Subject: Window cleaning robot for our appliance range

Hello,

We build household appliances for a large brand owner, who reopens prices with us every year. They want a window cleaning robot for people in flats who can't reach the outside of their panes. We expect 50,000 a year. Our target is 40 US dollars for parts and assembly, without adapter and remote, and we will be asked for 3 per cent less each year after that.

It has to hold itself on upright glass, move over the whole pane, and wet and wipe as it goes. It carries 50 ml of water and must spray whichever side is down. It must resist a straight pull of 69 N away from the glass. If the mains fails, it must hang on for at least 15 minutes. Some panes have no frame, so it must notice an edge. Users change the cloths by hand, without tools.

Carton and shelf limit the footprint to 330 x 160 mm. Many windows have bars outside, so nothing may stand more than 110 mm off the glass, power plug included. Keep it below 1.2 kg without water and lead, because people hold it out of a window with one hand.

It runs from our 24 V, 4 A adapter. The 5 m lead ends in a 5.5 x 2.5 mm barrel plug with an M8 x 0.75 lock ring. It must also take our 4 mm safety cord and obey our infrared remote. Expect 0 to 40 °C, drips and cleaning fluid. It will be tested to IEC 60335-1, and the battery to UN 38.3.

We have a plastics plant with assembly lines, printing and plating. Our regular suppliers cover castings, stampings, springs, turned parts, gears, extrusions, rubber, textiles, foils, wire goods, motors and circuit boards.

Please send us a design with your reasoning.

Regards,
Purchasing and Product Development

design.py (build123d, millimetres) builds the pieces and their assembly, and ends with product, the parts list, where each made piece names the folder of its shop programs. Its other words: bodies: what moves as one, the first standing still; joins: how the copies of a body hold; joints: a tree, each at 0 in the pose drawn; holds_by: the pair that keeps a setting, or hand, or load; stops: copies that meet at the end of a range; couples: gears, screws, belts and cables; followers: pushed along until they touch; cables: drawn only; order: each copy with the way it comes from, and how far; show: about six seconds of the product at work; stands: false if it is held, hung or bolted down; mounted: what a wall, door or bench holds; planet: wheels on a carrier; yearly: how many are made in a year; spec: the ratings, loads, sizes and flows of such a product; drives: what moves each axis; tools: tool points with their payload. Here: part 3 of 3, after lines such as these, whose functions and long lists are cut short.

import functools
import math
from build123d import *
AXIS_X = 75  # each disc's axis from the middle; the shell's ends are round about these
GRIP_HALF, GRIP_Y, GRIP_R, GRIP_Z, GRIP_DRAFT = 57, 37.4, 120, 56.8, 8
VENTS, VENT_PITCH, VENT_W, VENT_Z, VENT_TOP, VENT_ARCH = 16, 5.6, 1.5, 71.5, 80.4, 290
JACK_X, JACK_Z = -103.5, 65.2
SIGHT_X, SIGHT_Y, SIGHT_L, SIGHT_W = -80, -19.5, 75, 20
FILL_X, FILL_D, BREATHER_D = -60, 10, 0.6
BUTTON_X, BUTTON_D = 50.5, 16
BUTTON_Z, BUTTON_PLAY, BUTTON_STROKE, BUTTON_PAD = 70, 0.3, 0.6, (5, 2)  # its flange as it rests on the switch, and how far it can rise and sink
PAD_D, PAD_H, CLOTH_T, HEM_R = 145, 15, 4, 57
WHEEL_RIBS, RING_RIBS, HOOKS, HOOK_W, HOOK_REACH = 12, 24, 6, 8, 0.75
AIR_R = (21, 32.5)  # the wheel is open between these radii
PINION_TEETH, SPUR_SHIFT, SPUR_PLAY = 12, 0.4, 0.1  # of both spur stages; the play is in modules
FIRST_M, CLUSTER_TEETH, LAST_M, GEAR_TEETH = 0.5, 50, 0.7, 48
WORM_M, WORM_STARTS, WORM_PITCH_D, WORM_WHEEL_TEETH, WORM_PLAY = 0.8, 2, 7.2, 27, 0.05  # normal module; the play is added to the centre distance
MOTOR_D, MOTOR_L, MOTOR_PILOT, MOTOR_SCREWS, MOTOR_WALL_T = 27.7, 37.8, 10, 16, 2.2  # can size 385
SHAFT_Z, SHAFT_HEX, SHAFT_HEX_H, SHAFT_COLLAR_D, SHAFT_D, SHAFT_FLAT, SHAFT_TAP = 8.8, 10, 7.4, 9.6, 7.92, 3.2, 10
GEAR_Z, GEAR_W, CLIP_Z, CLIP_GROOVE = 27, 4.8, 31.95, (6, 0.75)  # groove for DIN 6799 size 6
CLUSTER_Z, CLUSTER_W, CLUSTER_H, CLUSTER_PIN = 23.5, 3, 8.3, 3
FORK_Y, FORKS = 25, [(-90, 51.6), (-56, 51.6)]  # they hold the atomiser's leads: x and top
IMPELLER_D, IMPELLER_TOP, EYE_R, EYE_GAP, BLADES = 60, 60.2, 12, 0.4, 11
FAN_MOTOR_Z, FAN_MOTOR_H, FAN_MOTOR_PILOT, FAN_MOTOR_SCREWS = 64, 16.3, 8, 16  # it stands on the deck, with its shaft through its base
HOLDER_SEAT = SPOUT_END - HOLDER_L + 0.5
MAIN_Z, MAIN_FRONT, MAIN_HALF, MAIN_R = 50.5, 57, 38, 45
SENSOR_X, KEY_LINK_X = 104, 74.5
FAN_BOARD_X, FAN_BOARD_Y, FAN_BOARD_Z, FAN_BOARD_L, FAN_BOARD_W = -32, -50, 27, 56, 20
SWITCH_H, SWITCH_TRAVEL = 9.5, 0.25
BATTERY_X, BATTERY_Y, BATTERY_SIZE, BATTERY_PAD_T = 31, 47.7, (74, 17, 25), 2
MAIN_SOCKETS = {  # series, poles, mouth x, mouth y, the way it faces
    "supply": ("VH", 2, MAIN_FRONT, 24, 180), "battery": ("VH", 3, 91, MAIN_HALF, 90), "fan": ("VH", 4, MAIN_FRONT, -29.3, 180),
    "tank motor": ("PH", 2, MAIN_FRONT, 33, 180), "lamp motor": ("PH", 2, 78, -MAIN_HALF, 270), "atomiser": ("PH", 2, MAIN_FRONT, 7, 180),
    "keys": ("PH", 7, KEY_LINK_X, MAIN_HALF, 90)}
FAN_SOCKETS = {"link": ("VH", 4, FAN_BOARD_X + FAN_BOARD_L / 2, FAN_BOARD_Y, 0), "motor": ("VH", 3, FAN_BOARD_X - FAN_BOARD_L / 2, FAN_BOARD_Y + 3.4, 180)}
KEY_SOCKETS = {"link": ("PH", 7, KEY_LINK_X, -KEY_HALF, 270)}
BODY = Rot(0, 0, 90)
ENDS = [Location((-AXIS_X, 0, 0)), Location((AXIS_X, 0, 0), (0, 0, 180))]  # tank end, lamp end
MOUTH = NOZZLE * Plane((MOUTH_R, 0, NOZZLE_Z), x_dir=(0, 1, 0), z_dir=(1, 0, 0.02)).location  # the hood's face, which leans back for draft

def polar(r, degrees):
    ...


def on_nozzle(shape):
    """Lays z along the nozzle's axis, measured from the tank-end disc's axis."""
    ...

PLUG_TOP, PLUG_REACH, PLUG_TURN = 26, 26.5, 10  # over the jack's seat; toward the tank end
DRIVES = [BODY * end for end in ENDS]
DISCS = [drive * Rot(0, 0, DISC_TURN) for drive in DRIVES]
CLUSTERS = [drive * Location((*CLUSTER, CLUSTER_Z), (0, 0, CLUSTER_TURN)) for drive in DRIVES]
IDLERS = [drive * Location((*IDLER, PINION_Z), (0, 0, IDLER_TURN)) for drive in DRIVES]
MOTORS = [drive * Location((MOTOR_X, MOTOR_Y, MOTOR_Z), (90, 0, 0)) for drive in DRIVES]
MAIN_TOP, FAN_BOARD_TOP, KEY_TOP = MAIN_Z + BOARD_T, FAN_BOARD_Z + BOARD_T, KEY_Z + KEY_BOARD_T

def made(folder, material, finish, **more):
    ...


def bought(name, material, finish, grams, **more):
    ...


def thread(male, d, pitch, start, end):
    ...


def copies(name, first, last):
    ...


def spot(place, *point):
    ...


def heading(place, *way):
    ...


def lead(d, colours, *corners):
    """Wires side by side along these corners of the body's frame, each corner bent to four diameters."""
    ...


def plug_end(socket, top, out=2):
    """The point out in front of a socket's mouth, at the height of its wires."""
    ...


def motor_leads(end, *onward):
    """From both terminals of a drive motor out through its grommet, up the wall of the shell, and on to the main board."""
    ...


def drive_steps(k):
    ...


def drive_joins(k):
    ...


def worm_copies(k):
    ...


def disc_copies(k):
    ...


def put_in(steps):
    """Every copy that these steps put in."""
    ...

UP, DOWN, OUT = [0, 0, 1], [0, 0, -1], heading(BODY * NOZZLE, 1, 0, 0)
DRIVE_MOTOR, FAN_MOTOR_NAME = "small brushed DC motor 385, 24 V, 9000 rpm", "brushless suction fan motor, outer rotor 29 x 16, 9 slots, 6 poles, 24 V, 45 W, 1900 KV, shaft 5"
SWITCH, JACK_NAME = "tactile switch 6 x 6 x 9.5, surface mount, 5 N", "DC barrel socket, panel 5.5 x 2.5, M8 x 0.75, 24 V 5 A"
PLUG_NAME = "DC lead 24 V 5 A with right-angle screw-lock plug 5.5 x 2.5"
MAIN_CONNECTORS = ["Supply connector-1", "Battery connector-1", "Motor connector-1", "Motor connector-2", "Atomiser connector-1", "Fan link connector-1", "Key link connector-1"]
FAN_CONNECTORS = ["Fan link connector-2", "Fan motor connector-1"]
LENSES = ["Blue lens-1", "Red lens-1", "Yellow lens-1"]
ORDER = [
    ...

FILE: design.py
    *drive_steps(2), {"put": ["@drive-2"], "from": UP, "travel": 30},
    {"put": copies("Drive screw", 1, 6), "from": UP, "travel": 25},
    {"put": copies("Lead grommet", 1, 2), "from": UP, "travel": 20},  # the motors' leads are laid in, with their plugs outside
    {"put": ["Duct gasket-1"], "from": UP, "travel": 20},
    {"put": ["Duct cover-1"], "from": UP, "travel": 25},
    {"put": copies("Duct screw", 1, 8), "from": UP, "travel": 30},
    {"put": ["Fan gasket-1"], "from": UP, "travel": 15},
    {"group": "impeller", "steps": [{"put": ["Impeller-1"]}, {"put": ["Impeller shroud-1"], "from": DOWN, "travel": 10}]},
    {"group": "fan", "steps": [
        {"put": ["Fan housing-1"]},
        {"put": ["Fan motor base-1", "Fan motor windings-1", "Fan motor bell-1"], "from": UP, "travel": 20},
        {"put": copies("Fan motor screw", 1, 4), "from": DOWN, "travel": 16},
        {"put": ["@impeller"], "from": DOWN, "travel": 16},
        {"put": ["Impeller nut-1"], "from": DOWN, "travel": 14}]},
    {"put": ["@fan"], "from": UP, "travel": 20},
    {"put": copies("Fan screw", 1, 2), "from": UP, "travel": 40},
    {"group": "fan board", "steps": [{"put": ["Fan board-1"]}, {"put": FAN_CONNECTORS, "from": UP, "travel": 6}]},
    {"put": ["@fan board"], "from": UP, "travel": 55},
    {"put": copies("Fan board screw", 1, 2), "from": UP, "travel": 60},
    {"group": "nozzle", "steps": [{"put": ["Atomiser holder-1"]}, {"put": ["Atomiser-1"], "from": OUT, "travel": 6}, {"put": ["Wick-1"], "from": [-v for v in OUT], "travel": 6}]},
    {"group": "tank", "steps": [{"put": ["Tank base-1"]}, {"put": ["Wick felt-1"], "from": UP, "travel": 24}, {"put": ["Tank top-1"], "from": UP, "travel": 10},
        {"put": ["@nozzle"], "from": OUT, "travel": 18}, {"put": ["Sight gasket-1"], "from": UP, "travel": 22}]},
    {"put": ["@tank"], "from": UP, "travel": 55},
    {"put": copies("Tank screw", 1, 2), "from": UP, "travel": 40},
    {"put": ["Battery pad-1"], "from": UP, "travel": 62},
    {"put": ["Battery-1"], "from": UP, "travel": 60},
    {"put": ["Battery pad-2"], "from": UP, "travel": 35},
    {"group": "main board", "steps": [{"put": ["Main board-1"]}, {"put": MAIN_CONNECTORS, "from": UP, "travel": 6}, {"put": ["Pressure sensor-1"], "from": DOWN, "travel": 6},
        {"put": ["Pressure tube-1"], "from": DOWN, "travel": 7}]},
    {"put": ["@main board"], "from": UP, "travel": 45},
    {"put": copies("Main board screw", 1, 4), "from": UP, "travel": 40},
    {"put": ["Trim band-1"], "from": UP, "travel": 60},
    {"group": "key board", "steps": [{"put": ["Key board-1"]}, {"put": ["Switch-1", "Switch plunger-1"], "from": UP, "travel": 6},
        {"put": ["Key link connector-2"], "from": UP, "travel": 6}]},
    {"group": "button", "steps": [{"put": ["Power button-1"]}, {"put": ["Button pad-1"], "from": DOWN, "travel": 14}]},
    {"group": "cover", "steps": [
        {"put": ["Top cover-1"]},
        {"put": ["@button"], "from": DOWN, "travel": 50},
        {"put": ["Dark window-1", *LENSES], "from": DOWN, "travel": 50},
        {"put": ["@key board"], "from": DOWN, "travel": 42},
        {"put": copies("Key board screw", 1, 2), "from": DOWN, "travel": 40},
        {"put": ["Power jack-1"], "from": DOWN, "travel": 45},
        {"put": ["Jack nut-1"], "from": UP, "travel": 25}]},
    {"put": ["@cover"], "from": UP, "travel": 55},
    {"put": copies("Shell screw", 1, 8), "from": DOWN, "travel": 32},
    {"put": ["Nozzle guard-1"], "from": heading(BODY * MOUTH, 0, 0, 1), "travel": 15},
    {"put": ["Fill plug-1", "Label-1"], "from": UP, "travel": 25},
    {"put": copies("Seal foam", 1, 2), "from": DOWN, "travel": 15},
    {"put": copies("Seal film", 1, 2), "from": DOWN, "travel": 15},
    {"put": copies("Wheel", 1, 2), "from": DOWN, "travel": 15},
    {"put": copies("Wheel washer", 1, 2), "from": DOWN, "travel": 15},
    {"put": copies("Wheel screw", 1, 2), "from": DOWN, "travel": 15},
    *[step for k in (1, 2) for step in (
        {"group": f"cloth-{k}", "steps": [{"put": [f"Cloth-{k}"]}, {"put": [f"Hem elastic-{k}"], "from": UP, "travel": 8}]},
        {"group": f"pad-{k}", "steps": [{"put": [f"Cloth ring-{k}"]}, {"put": [f"@cloth-{k}"], "from": DOWN, "travel": 16}]},
        {"put": [f"@pad-{k}"], "from": DOWN, "travel": 18})],
    {"put": ["Power plug-1", "Plug ring-1"], "from": UP, "travel": 30}]
MOVING = {
    "tank disc": disc_copies(1), "lamp disc": disc_copies(2),
    "tank cluster": ["Cluster gear-1"], "lamp cluster": ["Cluster gear-2"],
    "tank idler": ["Pinion-1", "Worm wheel-1"], "lamp idler": ["Pinion-2", "Worm wheel-2"],
    "tank worm": worm_copies(1), "lamp worm": worm_copies(2),
    "impeller": ["Fan motor bell-1", "Impeller-1", "Impeller shroud-1", "Impeller nut-1"], "button": ["Power button-1", "Button pad-1"], "switch": ["Switch plunger-1"]}
PLUG_Z = JACK_Z + PLUG_TOP - 5
SUPPLY_IN, TANK_MOTOR_IN, LAMP_MOTOR_IN, ATOMISER_IN = (plug_end(MAIN_SOCKETS[n], MAIN_TOP) for n in ("supply", "tank motor", "lamp motor", "atomiser"))

product = {
    "name": "Window cleaning robot",
    "yearly": 50000,
    "pieces": {
        "Top cover": made("top_cover", "ABS", "white plastic"),
        "Trim band": made("trim_band", "ABS", "#e6d420 plastic"),
        "Chassis": made("chassis", "PC-ABS", "black plastic"),
        "Dark window": made("dark_window", "PC", "#0a0a0c plastic"),  # dyed black, but clear to infrared
        "Blue lens": made("lens", "PC", "#1e6fd0 plastic"),  # all three are translucent
        "Red lens": made("lens", "PC", "#d8202c plastic"),
        "Yellow lens": made("lens", "PC", "#f0c828 plastic"),
        "Power button": made("power_button", "ABS", "#222224 plastic"),
        "Label": made("label", "PET", "#181414 plastic"),
        "Cloth": made("cloth", "fabric", "#8e8e92 fabric"),  # knitted microfibre, sized on a form and gathered by its elastic; the gathers are drawn smooth
        "Cloth ring": made("cloth_ring", "PP", "black plastic"),
        "Wheel": made("wheel", "ABS", "dark grey plastic"),
        "Seal foam": made("seal_foam", "foam", "black foam"),  # this and the three gaskets are soft EPDM sponge with one adhesive face
        "Seal film": made("seal_film", "PET", "white plastic"),  # faced with PTFE toward the wheel
        "Gear case": made("gear_case", "PA6-GF30", "grey plastic"),
        "Gear lid": made("gear_lid", "PA6-GF30", "grey plastic"),
        "Output shaft": made("output_shaft", "free-cutting steel 11SMnPb30", "zinc steel", threads=[thread(False, 3, 0.5, [0, 0, 0], [0, 0, SHAFT_TAP - 2])]),
        "Output gear": made("output_gear", "sintered steel", "steel"),
        "Cluster gear": made("cluster_gear", "sintered steel", "steel"),
        "Pinion": made("pinion", "free-cutting steel 11SMnPb30", "steel"),
        "Worm wheel": made("worm_wheel", "acetal (POM)", "white plastic"),
        "Worm": made("worm", "free-cutting steel 11SMnPb30", "steel"),  # it runs in grease, as do the gears
        "Worm dog": made("worm_dog", "brass C360", "brass"),
        "Duct gasket": made("duct_gasket", "foam", "black foam"),
        "Duct cover": made("duct_cover", "ABS", "dark grey plastic"),
        "Lead grommet": made("lead_grommet", "silicone", "grey rubber"),
        "Pressure tube": made("pressure_tube", "silicone", "white rubber"),
        "Fan gasket": made("fan_gasket", "foam", "black foam"),
        "Fan housing": made("fan_housing", "ABS", "black plastic"),
        "Impeller": made("impeller", "PC", "light grey plastic"),
        "Impeller shroud": made("impeller_shroud", "PC", "light grey plastic"),
        "Tank base": made("tank_base", "ABS", "#0f3550 plastic"),
        "Tank top": made("tank_top", "ABS", "#0f3550 plastic"),  # both halves are see-through MABS, tinted blue
        "Sight gasket": made("sight_gasket", "foam", "black foam"),
        "Wick felt": made("wick_felt", "felt", "white felt"),  # polyester
        "Fill plug": made("fill_plug", "silicone", "#1c1c1c rubber"),
        "Atomiser holder": made("atomiser_holder", "silicone", "grey rubber"),
        "Nozzle guard": made("nozzle_guard", "TPE", "#d4d4d8 plastic"),  # a firm grade, Shore 90 A, whose barb a thumb pushes through the mouth
        "Battery pad": made("battery_pad", "foam", "black foam"),
        "Main board": made("main_board", "FR4", "green"),
        "Fan board": made("fan_board", "FR4", "green"),
        "Key board": made("key_board", "FR4", "green"),
        **{name: {"bought": "TAPPING 2.9x9.5"} for name in ("Shell screw", "Duct screw", "Drive screw", "Lid screw", "Fan screw")},
        **{name: {"bought": "TAPPING 2.2x6.5"} for name in ("Tank screw", "Main board screw", "Fan board screw", "Key board screw")},
        # These three machine screws come with a nylon locking patch on the thread
        "Wheel screw": {"bought": "ISO7045 M3x8"},
        "Motor screw": {"bought": "ISO7045 M2.5x5"},
        "Fan motor screw": {"bought": "ISO10642 M3x6"},
        "Wheel washer": {"bought": "DIN137 M3"},
        "Button pad": {"bought": "FOOT 5x2"},
        "Impeller nut": {"bought": "ISO7040 M5"},
        "Cluster pin": {"bought": "ISO2338 3x20"},
        "Idler pin": {"bought": "ISO2338 2x20"},
        "Shaft clip": {"bought": "DIN6799 6"},
        "Worm clip": {"bought": "DIN6799 1.9"},
        **{f"{place} bearing {ring} ring": {"bought": f"BEARING {size}"} for place, size in (("Lower", 688), ("Upper", 686), ("Worm", 683)) for ring in ("inner", "outer")},
        "Hem elastic": bought("elastic cord 2.5 mm, joined to a ring", "rubber", "grey fabric", 1.5),
        "Wick": bought("atomiser wick, bonded polyester fibre, 8 x 14", "felt", "white felt", 0.15),
        # Each drive motor comes with its leads and suppression capacitors soldered on
        "Drive motor": bought(DRIVE_MOTOR, "steel", "zinc steel", 75.2, threads=[thread(False, 2.5, 0.45, [x, 0, 0], [x, 0, -3]) for x in (-MOTOR_SCREWS / 2, MOTOR_SCREWS / 2)]),
        "Drive motor shaft": bought(DRIVE_MOTOR, "steel", "steel", 0.48),
        "Fan motor base": bought(FAN_MOTOR_NAME, "aluminium 7075", "black anodised", 4.6,
                                 threads=[thread(False, 3, 0.5, [*polar(FAN_MOTOR_SCREWS / 2, a), 0], [*polar(FAN_MOTOR_SCREWS / 2, a), 3.5]) for a in range(0, 360, 90)]),
        "Fan motor windings": bought(FAN_MOTOR_NAME, "copper on silicon steel", "copper", 13.9),
        "Fan motor bell": bought(FAN_MOTOR_NAME, "aluminium and steel", "grey anodised", 14.5,
                                 threads=[thread(True, 5, 0.8, [0, 0, IMPELLER_TOP - FAN_MOTOR_Z], [0, 0, IMPELLER_TOP - FAN_MOTOR_Z - 12.5])]),
        "Atomiser": bought("ultrasonic mesh atomiser disc 16 mm, 110 kHz, 2 W", "stainless steel and piezo ceramic", "stainless steel", 0.6),
        "Battery": bought("lithium polymer pack 4S, 14.8 V, 650 mAh, with protection and balancing board and 10k thermistor", "lithium pouch cells in shrink sleeve", "blue plastic", 62),
        "Pressure sensor": bought("pressure sensor XGZP6859D, 0 to -5 kPa, 3.3 V", "PPS", "black plastic", 0.4),
        "Switch": bought(SWITCH, "PA6", "black plastic", 0.25),
        "Switch plunger": bought(SWITCH, "acetal", "grey plastic", 0.09),
        "Power jack": bought(JACK_NAME, "brass, nickel-plated", "chrome", 4.5, threads=[thread(True, 8, 0.75, [0, 0, -2.1], [0, 0, 6.5])]),
        "Jack nut": bought(JACK_NAME, "brass, nickel-plated", "chrome", 1, threads=[thread(False, 8, 0.75, [0, 0, 0], [0, 0, 2.2])]),
        "Plug ring": bought(PLUG_NAME, "brass, nickel-plated", "chrome", 3.3, threads=[thread(False, 8, 0.75, [0, 0, 2.4], [0, 0, 6.5])]),
        "Power plug": bought(PLUG_NAME, "PVC", "black plastic", 6),
        **{f"{name} connector": bought(f"JST {series} side-entry header with plug, {poles} poles, {amps} A", "PA66", "white plastic", poles * {"PH": 0.25, "VH": 0.7}[series])
           for name, series, poles, amps in (("Supply", "VH", 2, 10), ("Battery", "VH", 3, 10), ("Fan link", "VH", 4, 10), ("Fan motor", "VH", 3, 10), ("Motor", "PH", 2, 2), ("Atomiser", "PH", 2, 2),
                ("Key link", "PH", 7, 2))}},
    "bodies": {"tank disc": MOVING["tank disc"], "body": [c for c in put_in(ORDER) if not any(c in moving for moving in MOVING.values())], **MOVING},
    "joins": [
        *drive_joins(1), *drive_joins(2),
        # Both welds are ultrasonic. The energy directors on the blades and on the tank's seam are drawn as moulded, and melt into their mates
        ["Impeller shroud-1", "Impeller-1", "weld"], ["Tank top-1", "Tank base-1", "weld"],
        ["Pressure tube-1", "Pressure sensor-1", "press"], ["Pressure tube-1", "Duct cover-1", "press"],
        ["Wick-1", "Atomiser holder-1", "press"], ["Sight gasket-1", "Tank top-1", "glue"],
        ["Atomiser holder-1", "Tank base-1", "press"], ["Fill plug-1", "Tank top-1", "snap"], ["Nozzle guard-1", "Top cover-1", "snap"],
        *[[c, "Top cover-1", "glue"] for c in ("Dark window-1", "Label-1", *LENSES)],
        ["Button pad-1", "Power button-1", "glue"], ["Duct gasket-1", "Chassis-1", "glue"], ["Fan gasket-1", "Duct cover-1", "glue"],
        ["Battery pad-1", "Chassis-1", "glue"], ["Battery-1", "Battery pad-1", "glue"], ["Battery pad-2", "Battery-1", "glue"],
        *[[c, "Main board-1", "solder"] for c in (*MAIN_CONNECTORS, "Pressure sensor-1")],
        *[[c, "Fan board-1", "solder"] for c in FAN_CONNECTORS],
        *[[c, "Key board-1", "solder"] for c in ("Switch-1", "Key link connector-2")]],
    "joints": [
        {"name": "tank disc", "type": "hinge", "on": "tank disc", "moves": "body", "at": spot(DRIVES[0], 0, 0, GEAR_Z), "axis": UP},
        {"name": "lamp disc", "type": "hinge", "on": "body", "moves": "lamp disc", "at": spot(DRIVES[1], 0, 0, GEAR_Z), "axis": UP},
        {"name": "fan", "type": "hinge", "on": "body", "moves": "impeller", "at": [0, 0, IMPELLER_TOP], "axis": UP},
        *[{"name": f"{n} {gear}", "type": "hinge", "on": "body", "moves": f"{n} {gear}", "at": spot(place, 0, 0, CLUSTER_W), "axis": UP}
          for gear, places in (("cluster", CLUSTERS), ("idler", IDLERS)) for n, place in zip(("tank", "lamp"), places)],
        *[{"name": f"{n} worm", "type": "hinge", "on": "body", "moves": f"{n} worm", "at": spot(place, 0, 0, 0), "axis": heading(place, 0, 0, 1)} for n,
            place in zip(("tank", "lamp"), MOTORS)],
        {"name": "button", "type": "slide", "on": "body", "moves": "button", "at": spot(BODY, BUTTON_X, 0, BUTTON_Z), "axis": DOWN, "range": [-BUTTON_PLAY, BUTTON_STROKE], "holds_by": "hand"},  # the switch's spring brings it back
        {"name": "switch", "type": "slide", "on": "body", "moves": "switch", "at": spot(BODY, BUTTON_X, 0, KEY_TOP + SWITCH_H), "axis": DOWN, "range": [0, SWITCH_TRAVEL]}],
    "stops": [{"joint": "button", "at": -BUTTON_PLAY, "between": ["Power button-1", "Top cover-1"]}, {"joint": "button", "at": BUTTON_STROKE, "between": ["Power button-1", "Key board-1"]}],
    "followers": [{"joint": "switch", "between": ["Switch plunger-1", "Button pad-1"], "toward": -1}],  # the rubber pad takes the stroke past the click
    "couples": [
        {"follows": "tank cluster", "drive": "tank disc", "ratio": GEAR_TEETH / PINION_TEETH, "between": ["Cluster gear-1", "Output gear-1"], "planet": True},
        {"follows": "lamp cluster", "drive": "lamp disc", "ratio": -GEAR_TEETH / PINION_TEETH, "between": ["Cluster gear-2", "Output gear-2"]},
        *[couple for k, n in ((1, "tank"), (2, "lamp")) for couple in (
            {"follows": f"{n} idler", "drive": f"{n} cluster", "ratio": -CLUSTER_TEETH / PINION_TEETH, "between": [f"Pinion-{k}", f"Cluster gear-{k}"]},
            {"follows": f"{n} worm", "drive": f"{n} idler", "ratio": WORM_WHEEL_TEETH / WORM_STARTS, "between": [f"Worm-{k}", f"Worm wheel-{k}"], "starts": WORM_STARTS})]],
    # Scrubbing takes friction x 47 N x 65 mm, and 0.1 N m for the seal: 1.6 N m at 0.5, 1.9 at 0.6, 2.5 at 0.8 on a dry patch, which is wetted first. Swinging 1.1 kg up an upright pane takes 0.8, and 1.1 while it speeds up.
    # 11.3 mN m at 6900 rpm through 225 to 1 at 63 per cent (worm 77, bearings and coupling 95, spur stages with their pins 93 each) gives 1.6 N m at 0.53 A; the bridges allow 0.77 A, or 17 mN m.
    # The worm wheel then carries 10 N, 15 at the limit, and the worm's ball bearing takes that thrust both ways.
    # Fan at 24,500 rpm and 3.3 L/s: 3220 Pa in the impeller, 990 regained in the volute, 680 lost in blades, ducts and vents, which leaves 3530, for 10 mN m and 34 W.
    # The controller holds 3530 Pa by the pressure sensor; for leaky cloths it has up to 25,000 rpm and 12 mN m, where the same sum gives 3700 Pa
    "drives": [
        {"joint": "tank disc", "by": ["Drive motor-1", "Drive motor shaft-1"], "rated": 1.6, "peak": 2.4, "speed": 180, "brake": False},
        {"joint": "lamp disc", "by": ["Drive motor-2", "Drive motor shaft-2"], "rated": 1.6, "peak": 2.4, "speed": 180, "brake": False},
        {"joint": "fan", "by": ["Fan motor base-1", "Fan motor bell-1"], "rated": 0.012, "peak": 0.017, "speed": 150000, "brake": False}],
    "tools": [{"on": "Cloth-2", "at": spot(DRIVES[1], 0, 0, 0), "payload_kg": 0.05}],  # the only load is the water, which the body carries in its tank

    # Rails: 24 V 4 A from the adapter, by plug, jack and a 5 A fuse; 14.8 V 650 mAh from the battery, by a 4 A fuse; 3.3 V 2 A from VM.
    # The adapter feeds VM through a transistor: 2.8 A at work, and 3.85 with everything at its limit (fan 2, discs 2 x 0.77, atomiser 0.1, charger and controller 0.2).
    # When it fails the discs stop, and the battery feeds the fan through a 5.3 A transistor and a 5 A diode: 34 W is 2.5 A, for 14 minutes, and the fan's limit 3.4 A.
    # That transistor is on only while the robot runs or charges, and nothing else hangs on the cells. Charger: a CN3704, 0.24 A to 16.8 V, which ends the charge, and stops below 0 and above 45 C.
    # Tank-end and lamp-end motor: a DRV8870 each on VM, limited to 0.77 A, by a red and black pair. Atomiser: a third DRV8870 and a series coil, 0.1 A, by the thin pair.
    # Fan: a DRV8316 under sensorless control by an STM32G431 on the fan board, by the four-way link (VM, ground, speed, tacho); three phase wires, 3.7 A at peak, run to the motor.
    # Pressure sensor and inertial chip: I2C on the main board. Battery thermistor: the battery's third wire, to charger and controller.
    # Button, infrared receiver and lamps: key board, by the seven-way link. A short press stops the discs and leaves the fan running, a long one stops all; there are no brakes or encoders.
    "cables": [
        # The supply lead runs on for 5 m to its adapter
        *lead(3.6, ["black"], *[spot(Location((JACK_X, 0, 0), (0, 0, PLUG_TURN)), -out, aside, z) for out, aside, z in (
            (PLUG_REACH, 0, PLUG_Z), (38, 0, PLUG_Z), (75, 5, PLUG_Z + 2), (112, 12, PLUG_Z - 12), (146, 20, 2), (206, 30, 2))]),
        *lead(1.8, ["red", "black"], (JACK_X, 1.2, 50.4), (JACK_X, 22, 54.5), (-75, 31, 54.5), (-48, 41, 52.8), (31, 41, 52.8), (43, 24, SUPPLY_IN[2]), SUPPLY_IN),
        *motor_leads(ENDS[0], ((-10, 46, 50.2), (0, 1)), ((34, 46, 50.2), (0, 1)), ((46, 33, TANK_MOTOR_IN[2]), (0, 1)), (TANK_MOTOR_IN, (0, 1))),
        *motor_leads(ENDS[1], ((56, -48.6, 52), (0, -1)), ((LAMP_MOTOR_IN[0], -48.6, 52.5), (1, -1)), (LAMP_MOTOR_IN, (1, 0))),
        *lead(0.8, ["red", "black"], *[spot(on_nozzle(Pos()), *p) for p in ((-6.8, 0, HOLDER_SEAT + 4), (-6.8, 0, 62), (-12, -5, 62), (-13.5, -4, 49))], (-124, -8, 39), (-123, 12, 43),
            (-108, FORK_Y, 49), (-75, FORK_Y, 50.4), (-50, FORK_Y, 50.8), (-40, 30, 52.4), (-30, 37.2, 52.4), (26, 37.2, 52.4), (41, 32, 51), (43, 7, ATOMISER_IN[2]), ATOMISER_IN),
        *lead(1.6, ["red", "white", "black"], (BATTERY_X + BATTERY_SIZE[0] / 2, BATTERY_Y, 42), (91, BATTERY_Y, 42), (91, BATTERY_Y, plug_end(MAIN_SOCKETS["battery"], MAIN_TOP)[2]),
            plug_end(MAIN_SOCKETS["battery"], MAIN_TOP)),
        *lead(1.6, ["red", "black", "yellow", "white"], plug_end(FAN_SOCKETS["link"], FAN_BOARD_TOP), plug_end(FAN_SOCKETS["link"], FAN_BOARD_TOP, 9), (5, FAN_BOARD_Y, 52.6),
            (18, -41, 52.6), (32, -41, 52.6), plug_end(MAIN_SOCKETS["fan"], MAIN_TOP, 15), plug_end(MAIN_SOCKETS["fan"], MAIN_TOP)),
        *lead(1.5, ["blue", "yellow", "green"], (*polar(8.5, 225), FAN_MOTOR_Z + 1.8), (*polar(20, 225), FAN_MOTOR_Z + 1.8), (-24.5, -31, FAN_MOTOR_Z + 1.8), (-25.5, -36, 51), (-34, -47, 45),
            (-69, FAN_SOCKETS["motor"][3] - 3, 45), plug_end(FAN_SOCKETS["motor"], FAN_BOARD_TOP, 9), plug_end(FAN_SOCKETS["motor"], FAN_BOARD_TOP)),
        # The key link lies in a loop of 160, so that it is plugged in with the cover laid beside the chassis
        *lead(0.8, ["red", "black"] + ["grey"] * 5, plug_end(KEY_SOCKETS["link"], KEY_TOP), plug_end(KEY_SOCKETS["link"], KEY_TOP, 10), (39, -29, 66), (39, 29, 66), (KEY_LINK_X, 29, 62),
            (KEY_LINK_X, MAIN_HALF + 6.5, 62), plug_end(MAIN_SOCKETS["keys"], MAIN_TOP, 6.5), plug_end(MAIN_SOCKETS["keys"], MAIN_TOP))],
    "order": ORDER,
    "show": [
        {"move": {"button": BUTTON_STROKE}, "seconds": 0.3},
        {"move": {"button": 0, "fan": 720}, "light": True, "seconds": 0.7},
        # The scrubbing disc turns against the swing, and 3.3 times as fast over the glass
        {"move": {"tank disc": 30, "lamp disc": -130, "fan": 2880}, "seconds": 1.3, "steady": True},
        {"move": {"tank disc": -30, "lamp disc": 130, "fan": 6480}, "seconds": 2.4, "steady": True},
        {"move": {"tank disc": 0, "lamp disc": 0, "fan": 8640}, "seconds": 1.3, "steady": True}],
    # Nothing is bolted down: 3530 Pa within the two rings' beads holds it on an upright pane with 94 N, and put down it stands on its cloths
    "stands": False, "mounted": ["Cloth-1", "Cloth-2"],
    "spec": {
        "size": [PAD_D, 2 * AXIS_X + PAD_D, None], "volts": 24, "watts": 90,
        "grams": 1070,
        "loads": [{"on": "Top cover-1", "newtons": 69, "way": UP}, {"joint": "lamp disc", "newton_metres": 1.6}],
        "flows": [
            *[{"of": "air", "bar": 0.035, "in": spot(disc, *polar(sum(AIR_R) / 2, 180 / WHEEL_RIBS), 8), "out": spot(BODY, VENT_PITCH / 2, 4 - GRIP_Y, VENT_Z + 3)} for disc in DISCS],
            {"of": "water", "bar": 0.01, "in": spot(BODY, FILL_X, SIGHT_Y, 60), "out": spot(BODY * on_nozzle(Pos()), 0, 6, HOLDER_SEAT - 1.5)}]},
}
